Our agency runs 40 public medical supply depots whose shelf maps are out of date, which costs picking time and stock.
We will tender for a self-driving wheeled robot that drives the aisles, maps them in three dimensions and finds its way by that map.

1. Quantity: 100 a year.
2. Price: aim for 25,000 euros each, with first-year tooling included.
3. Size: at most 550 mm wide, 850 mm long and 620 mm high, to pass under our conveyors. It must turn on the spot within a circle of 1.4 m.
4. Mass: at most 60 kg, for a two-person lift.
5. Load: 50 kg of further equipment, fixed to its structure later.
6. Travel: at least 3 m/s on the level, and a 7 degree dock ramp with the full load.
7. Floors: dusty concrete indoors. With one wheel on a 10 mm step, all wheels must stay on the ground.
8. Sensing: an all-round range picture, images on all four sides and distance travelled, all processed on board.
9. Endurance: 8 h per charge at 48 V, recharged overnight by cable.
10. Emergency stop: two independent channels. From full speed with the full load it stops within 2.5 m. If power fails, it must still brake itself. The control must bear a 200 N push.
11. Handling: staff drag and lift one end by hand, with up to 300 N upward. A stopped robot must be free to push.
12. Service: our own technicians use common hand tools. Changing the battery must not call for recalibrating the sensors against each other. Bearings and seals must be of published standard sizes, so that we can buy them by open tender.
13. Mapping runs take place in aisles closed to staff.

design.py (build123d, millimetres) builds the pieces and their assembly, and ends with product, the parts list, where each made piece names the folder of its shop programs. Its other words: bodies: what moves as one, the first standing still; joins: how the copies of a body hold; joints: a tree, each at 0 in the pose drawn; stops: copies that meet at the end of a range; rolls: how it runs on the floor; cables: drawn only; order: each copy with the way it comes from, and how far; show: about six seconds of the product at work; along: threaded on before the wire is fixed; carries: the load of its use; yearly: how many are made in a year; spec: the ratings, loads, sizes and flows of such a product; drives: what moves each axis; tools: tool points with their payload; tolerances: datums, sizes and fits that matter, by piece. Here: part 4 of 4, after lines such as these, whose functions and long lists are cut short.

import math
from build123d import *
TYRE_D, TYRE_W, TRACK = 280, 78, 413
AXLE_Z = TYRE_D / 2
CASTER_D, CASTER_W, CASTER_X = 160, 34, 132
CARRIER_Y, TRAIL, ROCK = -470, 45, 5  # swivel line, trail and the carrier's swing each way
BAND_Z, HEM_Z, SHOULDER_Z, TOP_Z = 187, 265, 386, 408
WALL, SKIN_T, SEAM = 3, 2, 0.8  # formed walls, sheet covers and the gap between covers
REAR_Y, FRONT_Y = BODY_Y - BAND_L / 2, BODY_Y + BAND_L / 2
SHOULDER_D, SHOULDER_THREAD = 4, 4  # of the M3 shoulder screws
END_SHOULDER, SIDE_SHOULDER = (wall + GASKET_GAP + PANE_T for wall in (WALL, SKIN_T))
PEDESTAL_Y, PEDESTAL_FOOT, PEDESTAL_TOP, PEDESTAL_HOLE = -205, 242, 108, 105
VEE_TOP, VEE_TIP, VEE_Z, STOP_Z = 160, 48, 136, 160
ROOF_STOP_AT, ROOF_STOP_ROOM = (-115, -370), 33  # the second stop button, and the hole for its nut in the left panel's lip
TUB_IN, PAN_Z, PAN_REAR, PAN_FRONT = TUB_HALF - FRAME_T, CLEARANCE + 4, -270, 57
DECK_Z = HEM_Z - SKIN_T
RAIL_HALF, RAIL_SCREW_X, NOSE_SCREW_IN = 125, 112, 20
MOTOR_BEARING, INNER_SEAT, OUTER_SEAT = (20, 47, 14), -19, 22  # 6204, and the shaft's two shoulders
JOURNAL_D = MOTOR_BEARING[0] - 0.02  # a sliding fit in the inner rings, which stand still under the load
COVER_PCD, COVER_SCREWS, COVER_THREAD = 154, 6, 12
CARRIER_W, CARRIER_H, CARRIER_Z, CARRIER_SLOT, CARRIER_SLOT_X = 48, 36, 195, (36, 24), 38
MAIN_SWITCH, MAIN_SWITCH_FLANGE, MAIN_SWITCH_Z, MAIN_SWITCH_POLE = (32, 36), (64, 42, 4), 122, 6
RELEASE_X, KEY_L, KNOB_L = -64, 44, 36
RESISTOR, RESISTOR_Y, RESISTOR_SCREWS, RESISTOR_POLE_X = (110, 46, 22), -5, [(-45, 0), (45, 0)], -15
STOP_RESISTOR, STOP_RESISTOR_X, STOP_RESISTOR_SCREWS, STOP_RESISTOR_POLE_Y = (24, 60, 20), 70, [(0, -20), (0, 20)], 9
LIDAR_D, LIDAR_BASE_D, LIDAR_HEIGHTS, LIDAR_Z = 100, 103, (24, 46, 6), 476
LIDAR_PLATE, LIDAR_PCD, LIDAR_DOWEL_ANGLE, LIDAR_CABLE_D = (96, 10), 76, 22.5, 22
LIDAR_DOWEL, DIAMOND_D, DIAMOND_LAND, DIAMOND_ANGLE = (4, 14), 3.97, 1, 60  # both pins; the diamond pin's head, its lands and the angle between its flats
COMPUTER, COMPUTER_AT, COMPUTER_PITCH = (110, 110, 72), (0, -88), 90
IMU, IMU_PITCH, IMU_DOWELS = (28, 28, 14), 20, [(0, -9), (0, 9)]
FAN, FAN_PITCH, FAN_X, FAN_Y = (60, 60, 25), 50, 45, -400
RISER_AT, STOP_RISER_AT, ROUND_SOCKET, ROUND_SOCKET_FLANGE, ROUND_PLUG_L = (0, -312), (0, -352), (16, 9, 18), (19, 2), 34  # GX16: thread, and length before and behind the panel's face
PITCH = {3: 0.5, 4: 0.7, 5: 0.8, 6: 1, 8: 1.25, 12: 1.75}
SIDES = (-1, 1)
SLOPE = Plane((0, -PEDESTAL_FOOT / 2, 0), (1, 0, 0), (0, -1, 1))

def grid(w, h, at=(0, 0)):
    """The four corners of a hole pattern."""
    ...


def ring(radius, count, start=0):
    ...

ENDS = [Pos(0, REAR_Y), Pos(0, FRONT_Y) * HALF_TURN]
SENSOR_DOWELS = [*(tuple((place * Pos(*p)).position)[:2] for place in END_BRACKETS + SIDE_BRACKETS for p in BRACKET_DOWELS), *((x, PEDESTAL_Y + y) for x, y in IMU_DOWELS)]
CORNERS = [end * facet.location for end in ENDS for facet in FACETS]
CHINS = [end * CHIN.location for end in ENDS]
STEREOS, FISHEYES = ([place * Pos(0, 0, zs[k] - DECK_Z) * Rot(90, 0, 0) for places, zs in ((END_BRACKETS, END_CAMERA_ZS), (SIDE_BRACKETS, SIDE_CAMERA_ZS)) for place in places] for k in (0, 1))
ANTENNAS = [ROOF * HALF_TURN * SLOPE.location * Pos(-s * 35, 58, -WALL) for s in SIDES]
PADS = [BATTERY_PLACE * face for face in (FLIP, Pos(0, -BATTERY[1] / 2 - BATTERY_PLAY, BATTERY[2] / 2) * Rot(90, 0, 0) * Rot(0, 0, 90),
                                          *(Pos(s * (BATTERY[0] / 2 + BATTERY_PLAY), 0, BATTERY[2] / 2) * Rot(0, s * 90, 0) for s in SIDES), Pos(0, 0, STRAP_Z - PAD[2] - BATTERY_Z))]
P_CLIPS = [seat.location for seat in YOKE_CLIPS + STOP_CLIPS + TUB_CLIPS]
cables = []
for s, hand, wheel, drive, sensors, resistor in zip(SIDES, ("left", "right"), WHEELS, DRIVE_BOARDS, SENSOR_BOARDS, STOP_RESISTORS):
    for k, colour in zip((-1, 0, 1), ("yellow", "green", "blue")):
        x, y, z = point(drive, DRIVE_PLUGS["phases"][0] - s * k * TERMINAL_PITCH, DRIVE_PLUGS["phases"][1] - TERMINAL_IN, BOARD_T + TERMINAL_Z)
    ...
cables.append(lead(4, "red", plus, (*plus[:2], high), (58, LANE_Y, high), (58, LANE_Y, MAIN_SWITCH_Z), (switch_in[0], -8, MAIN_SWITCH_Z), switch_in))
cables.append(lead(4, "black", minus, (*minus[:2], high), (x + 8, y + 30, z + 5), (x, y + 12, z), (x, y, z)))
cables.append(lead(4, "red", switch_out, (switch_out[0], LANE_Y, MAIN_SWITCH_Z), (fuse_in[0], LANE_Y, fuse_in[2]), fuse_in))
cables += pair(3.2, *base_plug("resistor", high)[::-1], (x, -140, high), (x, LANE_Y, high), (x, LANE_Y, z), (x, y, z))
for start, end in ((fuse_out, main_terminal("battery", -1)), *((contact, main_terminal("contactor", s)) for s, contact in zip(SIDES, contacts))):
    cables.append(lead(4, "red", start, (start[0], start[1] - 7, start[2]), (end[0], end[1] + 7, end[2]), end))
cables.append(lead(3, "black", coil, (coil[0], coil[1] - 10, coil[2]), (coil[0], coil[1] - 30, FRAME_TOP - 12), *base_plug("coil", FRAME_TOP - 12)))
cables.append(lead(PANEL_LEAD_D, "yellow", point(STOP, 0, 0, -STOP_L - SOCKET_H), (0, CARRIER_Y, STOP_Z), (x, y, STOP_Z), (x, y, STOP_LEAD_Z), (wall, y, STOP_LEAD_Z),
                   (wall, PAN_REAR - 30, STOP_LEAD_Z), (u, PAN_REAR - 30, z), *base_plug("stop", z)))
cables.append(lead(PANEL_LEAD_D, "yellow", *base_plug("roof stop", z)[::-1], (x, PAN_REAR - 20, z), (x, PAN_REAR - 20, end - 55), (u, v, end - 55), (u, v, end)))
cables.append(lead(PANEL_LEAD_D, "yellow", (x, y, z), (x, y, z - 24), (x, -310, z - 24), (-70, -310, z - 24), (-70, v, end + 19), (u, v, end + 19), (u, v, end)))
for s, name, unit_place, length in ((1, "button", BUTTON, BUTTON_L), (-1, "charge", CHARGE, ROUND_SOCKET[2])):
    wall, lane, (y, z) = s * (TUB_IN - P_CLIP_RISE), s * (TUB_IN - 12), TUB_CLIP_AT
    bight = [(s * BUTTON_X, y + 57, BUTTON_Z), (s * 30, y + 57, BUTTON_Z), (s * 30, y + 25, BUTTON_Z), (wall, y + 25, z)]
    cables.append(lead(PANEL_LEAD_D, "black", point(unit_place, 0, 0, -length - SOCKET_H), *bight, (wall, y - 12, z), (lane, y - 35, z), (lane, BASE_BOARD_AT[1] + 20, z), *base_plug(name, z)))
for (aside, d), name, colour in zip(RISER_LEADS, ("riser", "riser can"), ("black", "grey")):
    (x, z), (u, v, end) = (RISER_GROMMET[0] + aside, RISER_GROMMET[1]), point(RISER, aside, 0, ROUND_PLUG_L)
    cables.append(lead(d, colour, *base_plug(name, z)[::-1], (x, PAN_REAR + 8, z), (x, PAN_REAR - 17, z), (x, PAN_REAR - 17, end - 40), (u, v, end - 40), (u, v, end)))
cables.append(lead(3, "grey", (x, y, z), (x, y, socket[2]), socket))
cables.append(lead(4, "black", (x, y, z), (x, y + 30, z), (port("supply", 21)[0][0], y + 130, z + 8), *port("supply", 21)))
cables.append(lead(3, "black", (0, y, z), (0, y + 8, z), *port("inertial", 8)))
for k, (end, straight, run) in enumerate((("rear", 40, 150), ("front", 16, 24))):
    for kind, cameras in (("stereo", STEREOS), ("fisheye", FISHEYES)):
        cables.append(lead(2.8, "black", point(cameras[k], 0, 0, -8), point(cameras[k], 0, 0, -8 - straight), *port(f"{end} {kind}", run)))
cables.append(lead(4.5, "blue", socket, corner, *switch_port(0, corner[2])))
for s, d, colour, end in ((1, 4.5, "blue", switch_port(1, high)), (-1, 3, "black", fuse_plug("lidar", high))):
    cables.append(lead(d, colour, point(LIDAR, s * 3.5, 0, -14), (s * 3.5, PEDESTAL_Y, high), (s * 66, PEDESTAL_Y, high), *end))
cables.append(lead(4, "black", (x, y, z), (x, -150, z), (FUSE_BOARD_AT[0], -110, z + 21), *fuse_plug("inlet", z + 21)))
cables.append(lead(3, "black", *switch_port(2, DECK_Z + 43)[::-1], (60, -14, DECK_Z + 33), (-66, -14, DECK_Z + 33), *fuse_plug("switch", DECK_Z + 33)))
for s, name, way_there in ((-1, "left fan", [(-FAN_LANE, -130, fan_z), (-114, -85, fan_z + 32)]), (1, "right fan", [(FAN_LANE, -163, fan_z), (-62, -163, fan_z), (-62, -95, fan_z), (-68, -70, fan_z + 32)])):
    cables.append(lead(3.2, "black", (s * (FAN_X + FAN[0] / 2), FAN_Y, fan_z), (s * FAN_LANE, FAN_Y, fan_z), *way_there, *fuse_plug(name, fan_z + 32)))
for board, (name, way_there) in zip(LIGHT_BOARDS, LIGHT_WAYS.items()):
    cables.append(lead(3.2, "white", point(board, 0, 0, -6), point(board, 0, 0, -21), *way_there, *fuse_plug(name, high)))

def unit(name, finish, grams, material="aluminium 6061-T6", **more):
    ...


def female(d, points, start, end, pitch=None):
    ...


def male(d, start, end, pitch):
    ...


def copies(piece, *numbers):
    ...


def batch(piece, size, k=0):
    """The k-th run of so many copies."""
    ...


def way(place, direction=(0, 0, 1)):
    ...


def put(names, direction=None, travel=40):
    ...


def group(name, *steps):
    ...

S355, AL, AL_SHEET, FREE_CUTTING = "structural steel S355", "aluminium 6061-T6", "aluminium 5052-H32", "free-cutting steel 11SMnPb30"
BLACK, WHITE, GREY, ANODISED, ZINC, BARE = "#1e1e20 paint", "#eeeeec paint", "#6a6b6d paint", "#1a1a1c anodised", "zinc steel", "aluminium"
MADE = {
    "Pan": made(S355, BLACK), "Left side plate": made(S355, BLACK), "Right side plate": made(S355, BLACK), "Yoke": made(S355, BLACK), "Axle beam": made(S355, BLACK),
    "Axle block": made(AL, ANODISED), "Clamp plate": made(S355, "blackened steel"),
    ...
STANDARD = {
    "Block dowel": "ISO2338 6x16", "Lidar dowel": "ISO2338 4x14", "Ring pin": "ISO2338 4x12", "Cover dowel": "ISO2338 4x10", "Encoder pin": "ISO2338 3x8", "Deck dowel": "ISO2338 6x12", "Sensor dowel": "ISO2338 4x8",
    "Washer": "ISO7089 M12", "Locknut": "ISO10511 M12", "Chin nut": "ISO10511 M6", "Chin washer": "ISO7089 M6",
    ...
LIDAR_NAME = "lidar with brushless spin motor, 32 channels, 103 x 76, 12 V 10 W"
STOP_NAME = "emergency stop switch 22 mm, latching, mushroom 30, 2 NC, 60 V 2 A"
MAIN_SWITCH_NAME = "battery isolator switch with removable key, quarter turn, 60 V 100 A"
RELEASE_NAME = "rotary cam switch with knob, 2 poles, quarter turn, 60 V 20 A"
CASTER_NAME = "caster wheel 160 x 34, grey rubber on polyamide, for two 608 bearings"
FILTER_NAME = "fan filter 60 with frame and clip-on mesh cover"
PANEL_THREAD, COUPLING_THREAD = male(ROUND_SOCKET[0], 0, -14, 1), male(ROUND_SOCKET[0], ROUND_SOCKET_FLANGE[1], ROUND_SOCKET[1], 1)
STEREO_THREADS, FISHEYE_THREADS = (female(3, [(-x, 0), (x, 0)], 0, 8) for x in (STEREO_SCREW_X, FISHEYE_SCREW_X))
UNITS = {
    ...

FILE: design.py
    "Stop lead grommet": unit("slit strain-relief grommet 20 for 3 mm, one cable of 4.5", "black rubber", 3, "TPE"),
    "Riser grommet": unit("slit strain-relief grommet 20 for 3 mm, two cables of 3 to 4", "black rubber", 3, "TPE"),
    "Caster hub": unit(CASTER_NAME, "#1a1a1c plastic", 240, "PA6"), "Caster tread": unit(CASTER_NAME, "#55565a rubber", 250, "rubber NR"), "Hub spacer": unit("steel spacer tube 8.2x12x19", ZINC, 9, FREE_CUTTING),
    **{name: unit(f"low-head shoulder screw M3, shoulder {SHOULDER_D}x{length}", "stainless steel", 1.3, "stainless steel 303", threads=male(3, -length, -length - SHOULDER_THREAD, PITCH[3]))
       for name, length in (("Window screw", END_SHOULDER), ("Side window screw", SIDE_SHOULDER), ("Cap keeper", SIDE_SHOULDER))},
    "Battery": unit("lithium-ion battery pack 48 V 24 Ah 40 A with protection board, thermistor and sunk grip", "#2b4a78 plastic", 7000, "PC-ABS V0"),
    "Battery plug": unit("keyed battery plug XT90, 2 poles, 45 A", "yellow plastic", 10, "PA6-GF30 V0"),
    "Main switch body": unit(MAIN_SWITCH_NAME, "black plastic", 90, "PA6-GF30 V0"), "Main switch key": unit(MAIN_SWITCH_NAME, "#d01418 plastic", 12, "PA6-GF30"),
    "Brake resistor": unit("aluminium-housed braking resistor 3.3 ohm, 100 W on a plate, with thermal fuse", "aluminium", 190, threads=female(4, RESISTOR_SCREWS, 0, 10)),
    "Stop resistor": unit("aluminium-housed braking resistor 1.5 ohm, 50 W on a plate, 500 W for 2 s", "aluminium", 65, threads=female(4, STOP_RESISTOR_SCREWS, 0, 10)),
    "Brake release body": unit(RELEASE_NAME, "black plastic", 70, "PA6-GF30 V0"), "Brake release knob": unit(RELEASE_NAME, "yellow plastic", 10, "PA6-GF30"),
    "Contactor": unit("DC contactor 60 V 50 A, coil 12 V 2 W", "dark grey plastic", 110, "PBT-GF30 V0"), "Main fuse": unit("fuse holder with fuse 58 V 40 A", "black plastic", 40, "PA6-GF30 V0"),
    "Lidar base": unit(LIDAR_NAME, "aluminium", 330, threads=female(4, ring(LIDAR_PCD / 2, 4), 0, 9)), "Lidar rotor": unit(LIDAR_NAME, "steel", 90), "Lidar optics": unit(LIDAR_NAME, "dark grey plastic", 240),
    "Lidar window": unit(LIDAR_NAME, "#0c0a0a plastic", 40, "PC"), "Lidar cap": unit(LIDAR_NAME, "aluminium", 100),
    "Diamond pin": unit(f"diamond locating pin 4x14 with collar, hardened and ground, shank m6, head {DIAMOND_D}, lands {DIAMOND_LAND}", "steel", 1.5, "tool steel O1"),
    "Inertial unit": unit("inertial sensor, 6 axes, USB 5 V 0.3 W", "orange plastic", 20, threads=female(3, [(s * IMU_PITCH / 2, 0) for s in SIDES], 0, 8)),
    "Computer": unit("embedded graphics computer 110x110x72 with camera card, 2 TB, radio, fan and heat sink, 19 V 60 W", "dark grey paint", 1000, threads=female(4, grid(COMPUTER_PITCH, COMPUTER_PITCH), 0, 10)),
    "Sensor converter": unit("DC-DC converter 48 V to 12 V 5 A", "aluminium", 160), "Computer converter": unit("DC-DC converter 48 V to 19 V 5 A", "aluminium", 160),
    "Network switch": unit("Ethernet switch 12 V 2 W", "dark grey paint", 130),
    "Fan": unit("fan 60x25 12 V 2 W with M4 inserts", "black plastic", 60, "PBT-GF30 V0", threads=female(4, grid(FAN_PITCH, FAN_PITCH), 0, FAN[2])),
    "Filter frame": unit(FILTER_NAME, "black plastic", 7, "PP"), "Filter": unit(FILTER_NAME, "black plastic", 9, "PP"),
    "End stereo camera": unit("stereo camera, baseline 150, coaxial link 12 V 3 W", "black paint", 230, threads=STEREO_THREADS),
    "Side stereo camera": unit("stereo camera, baseline 95, coaxial link 12 V 3 W", "black paint", 160, threads=STEREO_THREADS),
    "Fisheye camera": unit("fisheye camera, coaxial link 12 V 1 W", "black paint", 50, threads=FISHEYE_THREADS),
    "Stop button body": unit(STOP_NAME, "dark grey plastic", 35, "PA6-GF30", threads=male(22, 0, -14, 1)), "Stop button head": unit(STOP_NAME, "#d01418 plastic", 10, "PA6-GF30"),
    "Power button": unit("piezo push switch 22 mm, 24 V 0.2 A", "stainless steel", 30, threads=male(22, 0, -14, 1)),
    "Charge socket": unit("panel socket GX16, 3 poles, 60 V 7 A", "nickel", 15, "zinc", threads=PANEL_THREAD),
    "Riser socket": unit("panel socket GX16, 5 poles, 60 V 5 A", "nickel", 15, "zinc", threads=PANEL_THREAD + COUPLING_THREAD),
    "Riser plug": unit("cable plug GX16, 5 poles, 60 V 5 A", "nickel", 20, "zinc", threads=female(ROUND_SOCKET[0], [(0, 0)], ROUND_SOCKET_FLANGE[1] + 1, ROUND_SOCKET[1], 1)),
    "Roof stop socket": unit("panel socket GX16, 4 poles, 60 V 5 A", "nickel", 15, "zinc", threads=PANEL_THREAD + COUPLING_THREAD),
    "Roof stop plug": unit("cable plug GX16, 4 poles, 60 V 5 A", "nickel", 20, "zinc", threads=female(ROUND_SOCKET[0], [(0, 0)], ROUND_SOCKET_FLANGE[1] + 1, ROUND_SOCKET[1], 1)),
    "Button nut": unit("panel nut M22x1", "nickel", 6, "brass C360", threads=female(22, [(0, 0)], 0, 4, 1)), "Socket nut": unit("panel nut M16x1", "nickel", 3, "brass C360", threads=female(16, [(0, 0)], 0, 3, 1)),
    "Antenna": unit("adhesive antenna 2.4 and 5 GHz", "black plastic", 2, "PC"),
}
pieces = {**{name: {"folder": name.lower().replace(" ", "_"), **piece} for name, piece in MADE.items()}, **{name: {"bought": size} for name, size in STANDARD.items()}, **UNITS}
pieces["Facet screw"]["finish"] = pieces["Roof screw"]["finish"] = "stainless steel"

X, Y, Z, BACK, UNDER = (1, 0, 0), (0, 1, 0), (0, 0, 1), (0, -1, 0), (0, 0, -1)
HANDS = ("left", "right")
bodies = {"frame": ["Pan-1"], "carrier": ["Caster carrier-1", *batch("Pivot bush", 2), *batch("Buffer", 2), *batch("Swivel bearing outer", 4)],
          "lidar rotor": ["Lidar rotor-1", "Lidar optics-1"], "stop head": ["Stop button head-1"], "roof stop head": ["Stop button head-2"], "main key": ["Main switch key-1"], "release knob": ["Brake release knob-1"]}
# On a flat floor the carrier stays level; it swings when one caster meets a step or a dip.
joints = [{"name": "rock", "type": "hinge", "on": "frame", "moves": "carrier", "at": [0, CARRIER_Y, CARRIER_Z], "axis": Y, "range": [-ROCK, ROCK], "holds_by": "load"},
          {"name": "lidar", "type": "hinge", "on": "frame", "moves": "lidar rotor", "at": [0, PEDESTAL_Y, LIDAR_Z], "axis": Z},
          {"name": "stop", "type": "slide", "on": "frame", "moves": "stop head", "at": [0, REAR_Y, STOP_Z], "axis": Y, "range": [0, 5], "holds_by": ["Stop button body-1", "Stop button head-1"]},
          {"name": "roof stop", "type": "slide", "on": "frame", "moves": "roof stop head", "at": [*ROOF_STOP_AT, TOP_Z + SKIN_T], "axis": UNDER, "range": [0, 5], "holds_by": ["Stop button body-2", "Stop button head-2"]},
          {"name": "main switch", "type": "hinge", "on": "frame", "moves": "main key", "at": [0, PAN_FRONT, MAIN_SWITCH_Z], "axis": Y, "range": [0, 90], "holds_by": ["Main switch body-1", "Main switch key-1"]},
          {"name": "brake release", "type": "hinge", "on": "frame", "moves": "release knob", "at": [RELEASE_X, PAN_FRONT, MAIN_SWITCH_Z], "axis": Y, "range": [0, 90],
           "holds_by": ["Brake release body-1", "Brake release knob-1"]}]
joins = [[plate, other, "weld"] for plate in ("Left side plate-1", "Right side plate-1") for other in ("Pan-1", "Yoke-1", "Axle beam-1")]
joins += [[copy, host, how] for names, host, how in (
    (batch("Block dowel", 4), "Axle beam-1", "press"), (batch("Pivot bush", 2) + batch("Swivel bearing outer", 4), "Caster carrier-1", "press"),
    (batch("Strap nut", 4) + batch("Strap standoff", 6) + batch("Strap stud", 4), "Battery strap-1", "press"),
    (batch("Deck standoff", 4) + batch("Deck nut", 4) + batch("Deck dowel", 2) + batch("Sensor dowel", len(SENSOR_DOWELS)), "Deck-1", "press"),
    (["Lidar dowel-1", "Diamond pin-1"], "Lidar plate-1", "press"), (batch("Cable clip", 6), "Deck-1", "glue"),
    (batch("Battery pad", 2), "Pan-1", "glue"), (["Battery pad-3"], "Left side plate-1", "glue"), (["Battery pad-4"], "Right side plate-1", "glue"), (["Battery pad-5"], "Battery strap-1", "glue"),
    (batch("Thermal pad", 2), "Heat plate-1", "glue"), (["Battery plug-1"], "Battery-1", "press"),
    (["Port blank-1", *batch("Pedestal block", 4), *batch("Antenna", 2)], "Pedestal-1", "glue")) for copy in names]
joins += [[insert, block, "press"] for insert, block in zip(batch("Pedestal insert", 4), batch("Pedestal block", 4))]  # melted in
joins += [[cover, frame, "snap"] for cover, frame in zip(batch("Filter", 2), batch("Filter frame", 2))]
motors, casters, flanks, ends, camera_sets = [], [], [], [], []

for k, (s, hand) in enumerate(zip(SIDES, HANDS)):
    shaft, key, bush, cup, clip, stator, board, shell, magnets, tyre, cover, seal, encoder = (f"{name}-{k + 1}" for name in (
        "Motor shaft", "Key", "Cable bush", "Stator carrier", "Circlip", "Stator", "Sensor board", "Rotor shell", "Magnet ring", "Tyre", "Motor cover", "Shaft seal", "Encoder ring"))
    inners, outers, screws = batch("Motor bearing inner", 2, k), batch("Motor bearing outer", 2, k), batch("Cover screw", COVER_SCREWS, k)
    shim, potting, ring_pin, cover_dowel, encoder_pin = (f"{name}-{k + 1}" for name in ("Bearing shim", "Lead seal", "Ring pin", "Cover dowel", "Encoder pin"))
    out, inward = (s, 0, 0), (-s, 0, 0)
    bodies[f"{hand} wheel"] = [shell, magnets, tyre, cover, seal, encoder, *outers, *screws, ring_pin, cover_dowel, encoder_pin]
    joints.append({"name": f"{hand} drive", "type": "hinge", "on": "frame", "moves": f"{hand} wheel", "at": [s * TRACK / 2, 0, AXLE_Z], "axis": X})
    joins += [[a, b, "press"] for a, b in ((cup, shaft), (stator, cup), (magnets, shell), (outers[0], cover), (outers[1], shell), (seal, cover), (bush, shaft),
                                                 (ring_pin, shell), (cover_dowel, shell), (encoder_pin, cover))]
    joins += [[tyre, shell, "press"]]  # stretched onto the rim, between its two flanges
    joins += [[encoder, cover, "glue"], [potting, shaft, "glue"], [clip, shaft, "snap"]]
    motors += [group(f"{hand} motor",
                     put(shell), put([inners[1], outers[1]], inward, 70), put(ring_pin, Z, 20), put(cover_dowel, inward, 20), put(magnets, inward, 60), put(tyre, inward, 80),
                     group(f"{hand} stator", put(shaft), put([key, bush], Z), put(cup, out), put(clip, out), put(stator, inward, 130), put(shim, inward, 100),
                           put(f"Sensor shim-{k + 1}", inward, 100), put(board, inward, 100), put(batch("Sensor board screw", 2, k), inward), {"put": [potting], "in_place": "poured"}),
                     put(f"@{hand} stator", inward, 90),
                     group(f"{hand} cover", put(cover), put(seal, out), put([inners[0], outers[0]], out), put(encoder_pin, out, 20), put(encoder, out)),
                     put(f"@{hand} cover", inward, 100), put(screws, inward)),
               put(f"@{hand} motor", out, 80), put(f"Clamp plate-{k + 1}", UNDER), put(batch("Clamp screw", 4, k), UNDER, 50)]

    fork, stem, collar, spacer, hub, tread, hub_spacer, axle = (f"{name}-{k + 1}" for name in ("Fork crown", "Stem", "Stem collar", "Stem spacer", "Caster hub", "Caster tread", "Hub spacer", "Axle screw"))
    races, rings, wheel_races, wheel_rings, spacers = (batch(name, 2, k) for name in ("Swivel bearing inner", "Swivel bearing outer", "Wheel bearing inner", "Wheel bearing outer", "Axle spacer"))
    washer, locknut, legs = f"Washer-{k + 2}", f"Locknut-{k + 2}", [f"Fork leg-{k + 1}", f"Tapped fork leg-{k + 1}"]
    bodies[f"{hand} fork"] = [fork, stem, collar, spacer, hub_spacer, axle, washer, locknut, *legs, *races, *wheel_races, *spacers]
    bodies[f"{hand} caster wheel"] = [hub, tread, *wheel_rings]
    joints += [{"name": f"{hand} swivel", "type": "hinge", "on": "carrier", "moves": f"{hand} fork", "at": [s * CASTER_X, CARRIER_Y, CARRIER_Z], "axis": Z, "holds_by": "load"},
               {"name": f"{hand} caster", "type": "hinge", "on": f"{hand} fork", "moves": f"{hand} caster wheel", "at": [s * CASTER_X, CARRIER_Y - TRAIL, CASTER_D / 2], "axis": X}]
    joins += [*([leg, fork, "weld"] for leg in legs), *([outer, hub, "press"] for outer in wheel_rings)]
    casters += [put([races[0], rings[0]], UNDER), put(spacer, Z), put([races[1], rings[1]], Z),
                group(f"{hand} fork", put(fork), put(legs[0], X), put(legs[1], (-1, 0, 0)), put(stem, UNDER, 170), put(collar, Z, 70)),
                put(f"@{hand} fork", UNDER, 70), put(washer, Z), put(locknut, Z),
                group(f"{hand} hub", put([hub, tread]), put([wheel_races[0], wheel_rings[0]], (-1, 0, 0)), put(hub_spacer, X), put([wheel_races[1], wheel_rings[1]], X)),
                put(f"@{hand} hub", UNDER, 110), put(spacers, UNDER, 90), put(axle, X, 65)]

    panel, nuts = f"{hand.title()} panel-1", batch("Panel nut", 8, k)
    joins += [[clinched, panel, "press"] for clinched in nuts] + [[f"Side gasket-{k + 1}", panel, "glue"]]
    flanks += [put(f"{hand.title()} skirt-1", out),
               group(f"{hand} panel", put(panel), put(nuts[:3], Z, 10), put(nuts[3:], UNDER, 10), *(put(f"Side {name}-{k + 1}", inward, 60) for name in ("gasket", "window", "bezel")),
                     put(batch("Side window screw", 6, k), out)),
               put(f"@{hand} panel", out, 60), put(batch("Panel screw", 3, k), UNDER)]

for k, end in enumerate(("rear", "front")):
    cap, out, inward, normal = f"End cap-{k + 1}", way(ENDS[k], BACK), way(ENDS[k], Y), way(CHINS[k])
    behind, lights, bracket, nuts, limiters = way(CHINS[k], UNDER), [], f"Nose bracket-{k + 1}", batch("Nose nut", 2, k), batch("Limiter", 2, k)
    joins += [[clinched, bracket, "press"] for clinched in nuts] + [[limiter, cap, "press"] for limiter in limiters] + [[f"End gasket-{k + 1}", cap, "glue"]]
    for n, kind in ((2 * k, "Mirrored light holder"), (2 * k + 1, "Light holder")):
        lens, holder = f"Lens-{n + 1}", f"{kind}-{k + 1}"
        joins += [[lens, holder, "glue"]]
        lights += [put(holder, way(CORNERS[n], UNDER)), put(batch("Facet screw", 2, n), way(CORNERS[n]), 20), put(lens, way(CORNERS[n])),
                   put(f"Light board-{n + 1}", way(CORNERS[n], UNDER)), put(batch("Light screw", 2, n), way(CORNERS[n], UNDER), 20)]
    fixing = [put(batch("Chin washer", 2), normal), put(batch("Chin screw", 2), normal), put(batch("Chin nut", 2), behind, 20)] if k else [
        group("handle", put("Handle bar-1"), put(batch("Handle foot", 2), behind)), put("@handle", normal), put(batch("Handle screw", 2), behind, 25)]
    ends += [group(f"{end} cap", put(cap), put(limiters, normal, 10), *(put(f"End {name}-{k + 1}", inward, 70) for name in ("gasket", "window", "bezel")), put(batch("Window screw", 6, k), out),
                   *lights, group(f"{end} bracket", put(bracket), put(nuts, Z, 10)), put(f"@{end} bracket", inward, 60), *fixing),
             put(f"@{end} cap", out, 90)]

# The rear screws come in over the casters, which are then swung forward to let a straight driver past.
ends += [{"put": [screw], "path": [[0, 0, -25], [s * (CASTER_X - RAIL_SCREW_X), 0, 0], [0, 0, -62], [0, -120, 0]]} for s, screw in zip(SIDES, batch("Nose screw", 2))]
ends += [put(batch("Nose screw", 2, 1), UNDER, 25)]

for k, (side, kind) in enumerate((("rear", "End"), ("front", "End"), ("left", "Side"), ("right", "Side"))):
    camera_sets += [group(f"{side} cameras", put(f"{kind} bracket-{k % 2 + 1}"), put([f"{kind} stereo camera-{k % 2 + 1}", f"Fisheye camera-{k + 1}"], way(STEREOS[k])),
                          put(batch("Camera screw", 4, k), way(STEREOS[k], UNDER))),
                    put(f"@{side} cameras", Z), put(batch("Bracket screw", 2, k), Z)]

# For service the main switch is turned off. Each end cap and its fascia slide off after two screws, and the whole sensor module lifts off battery, fuses and drive boards after two plugs and four more screws, all from below.
order = [
    put("Pan-1"), put("Left side plate-1", (-1, 0, 0)), put("Right side plate-1", X), put("Yoke-1", Z, 90), put("Axle beam-1", X, 330),
    put("Grommet-1", (-1, 0, 0), 15), put("Grommet-2", X, 15), put([*batch("Stop lead grommet", 2), "Riser grommet-1"], BACK, 15),
    {"put": ["Brake resistor-1", *batch("Stop resistor", 2)], "path": [[0, -100, 0], [0, 0, 200]]}, put(batch("Resistor screw", 6), UNDER),
    put(["Main switch body-1", "Main switch key-1"], Y, 60), put(batch("Main switch screw", 2), Y),
    put(["Brake release body-1", "Brake release knob-1"], Y, 60), put(batch("Brake release screw", 2), Y),
    put(batch("Block dowel", 4), UNDER), put(batch("Axle block", 2), UNDER), *motors,
    group("carrier", put("Caster carrier-1"), put("Pivot bush-1", BACK), put("Pivot bush-2", Y), put(batch("Buffer", 2), Z), *casters),
    put("@carrier", UNDER, 90), put("Pivot pin-1", BACK, 100), put("Washer-1", Y), put("Locknut-1", Y),
    put("Heat plate-1", Z, 100), put(batch("Heat plate screw", 2), Z), put(batch("Thermal pad", 2), Z, 100), put(batch("Drive board", 2), Z, 100), put(batch("Board screw", 8), Z),
    put("Battery pad-1", Z, 200), *({"put": [f"Battery pad-{n + 1}"], "path": [way(PADS[n], (0, 0, -10)), [0, 0, 180]]} for n in (1, 2, 3)), put("Battery-1", Z, 200),
    group("strap", put("Battery strap-1"), put(copies("Strap nut", 1, 2), X, 10), put(copies("Strap nut", 3, 4), (-1, 0, 0), 10), put(batch("Strap standoff", 6) + batch("Strap stud", 4), UNDER),
          put("Battery pad-5", UNDER), put("Base board-1", Z), put(copies("Board screw", *range(9, 15)), Z), put(["Contactor-1", "Main fuse-1"], Z), put(batch("Stud nut", 4), Z)),
    put("@strap", Z, 80), put(copies("Strap screw", 1, 2), (-1, 0, 0), 15), put(copies("Strap screw", 3, 4), X, 15), put("Battery plug-1", Z, 60),
    *(put(f"{name}-{k + 1}", way(seat), 15) for k, seat in enumerate(P_CLIPS) for name in ("P-clip", "P-clip screw")),
    group("sensor module", put("Deck-1"), put(batch("Deck standoff", 4), UNDER), put(batch("Deck nut", 4) + batch("Cable clip", 6), Z, 10),
          put(batch("Deck dowel", 2) + batch("Sensor dowel", len(SENSOR_DOWELS)), Z, 15), put(batch("Cap keeper", 4), Z), put(["Riser socket-1", "Roof stop socket-1"], UNDER), put(copies("Socket nut", 2, 3), Z), *camera_sets,
          put("Inertial unit-1", Z), put(batch("Inertial unit screw", 2), UNDER),
          group("lidar tower", put("Lidar plate-1"), put(["Lidar dowel-1", "Diamond pin-1"], Z), put(batch("Lidar post", 4), UNDER), put(batch("Post screw", 4, 1), Z),
                put(["Lidar base-1", "Lidar rotor-1", "Lidar optics-1", "Lidar window-1", "Lidar cap-1"], Z), put(batch("Lidar screw", 4), UNDER)),
          put("@lidar tower", Z), put(batch("Post screw", 4), UNDER),
          put("Computer-1", Z), put(batch("Computer screw", 4), UNDER), put(["Sensor converter-1", "Computer converter-1", "Network switch-1"], Z), put(batch("Deck unit screw", 6), Z),
          put("Fuse board-1", Z), put(copies("Board screw", *range(15, 19)), Z), put(batch("Fan", 2), Z), put(batch("Filter frame", 2), UNDER), put(batch("Fan screw", 8), UNDER), put(batch("Filter", 2), UNDER),
          *flanks,
          group("roof", put("Pedestal-1"), put("Port blank-1", way(SLOPE.location, UNDER), 20), put(batch("Antenna", 2), way(ANTENNAS[0], UNDER), 20),
                put(batch("Pedestal block", 4), UNDER), put(batch("Pedestal insert", 4), UNDER), put("Roof-1", UNDER), put(batch("Pedestal screw", 4), UNDER),
                put(["Stop button body-2", "Stop button head-2"], Z, 50), put("Button nut-3", UNDER, 50)),
          put("@roof", Z, 160), put(batch("Roof screw", 10), Z)),
    put("@sensor module", Z, 120), put(batch("Deck screw", 4), UNDER, 25), put(["Riser plug-1", "Roof stop plug-1"], UNDER),
    group("rear fascia", put("Rear fascia-1"), put(["Stop button body-1", "Stop button head-1"], BACK, 50), put("Button nut-1", Y, 50)), put("@rear fascia", BACK, 60),
    group("front fascia", put("Front fascia-1"), put(["Power button-1", "Charge socket-1"], Y), put(["Button nut-2", "Socket nut-1"], BACK)), put("@front fascia", Y, 60),
    *ends,
]

product = {
    "name": "Warehouse mapping robot with differential drive",
    "yearly": 100,
    "pieces": pieces,
    "bodies": bodies,
    "joins": joins,
    "joints": joints,
    "stops": [{"joint": "rock", "at": ROCK, "between": ["Buffer-1", "Yoke-1"]}, {"joint": "rock", "at": -ROCK, "between": ["Buffer-2", "Yoke-1"]},
              {"joint": "stop", "at": 5, "between": ["Stop button head-1", "Stop button body-1"]},
              {"joint": "roof stop", "at": 5, "between": ["Stop button head-2", "Stop button body-2"]}],
    "drives": [*({"joint": f"{hand} drive", "by": [f"Stator-{k + 1}", f"Magnet ring-{k + 1}"], "rated": 11, "peak": 25, "speed": 1350} for k, hand in enumerate(HANDS)),
               {"joint": "lidar", "by": ["Lidar base-1", "Lidar rotor-1"], "rated": 0.02, "peak": 0.05, "speed": 7200}],
    "rolls": {"along": Y, "wheels": [["left drive", "Tyre-1"], ["right drive", "Tyre-2"], ["left caster", "Caster tread-1"], ["right caster", "Caster tread-2"]]},
    "tools": [{"on": "Deck-1", "at": [0, PEDESTAL_Y, DECK_Z], "payload_kg": 50}],
    "carries": [{"on": ["Deck-1"], "newtons": 500}],
    "tolerances": {"Motor shaft": {"features": [{"at": [JOURNAL_D / 2, 0, z], "size": "js7", "ra": 0.8} for z in (INNER_SEAT - MOTOR_BEARING[2] / 2, OUTER_SEAT + MOTOR_BEARING[2] / 2)]}},
    "cables": cables,
    "order": order,
    "show": [{"light": True, "seconds": 0.4}, {"move": {"roll": 800, "lidar": 1080}, "seconds": 1.9},
             {"move": {"roll": 660, "left swivel": 180, "right swivel": -180, "lidar": 1620}, "seconds": 1},
             {"move": {"roll": -140, "lidar": 2700}, "seconds": 1.9}, {"move": {"roll": 0, "left swivel": 0, "right swivel": 0, "lidar": 3240}, "seconds": 1}],
    "spec": {"size": [499, 744, 552], "grams": 50000, "volts": 48, "watts": 140, "run_hours": 8,
             "loads": [{"on": "Handle bar-1", "newtons": 300, "way": Z}, {"on": "Stop button body-1", "newtons": 200, "way": Y}, {"joint": "right drive", "newton_metres": 25}]},
}
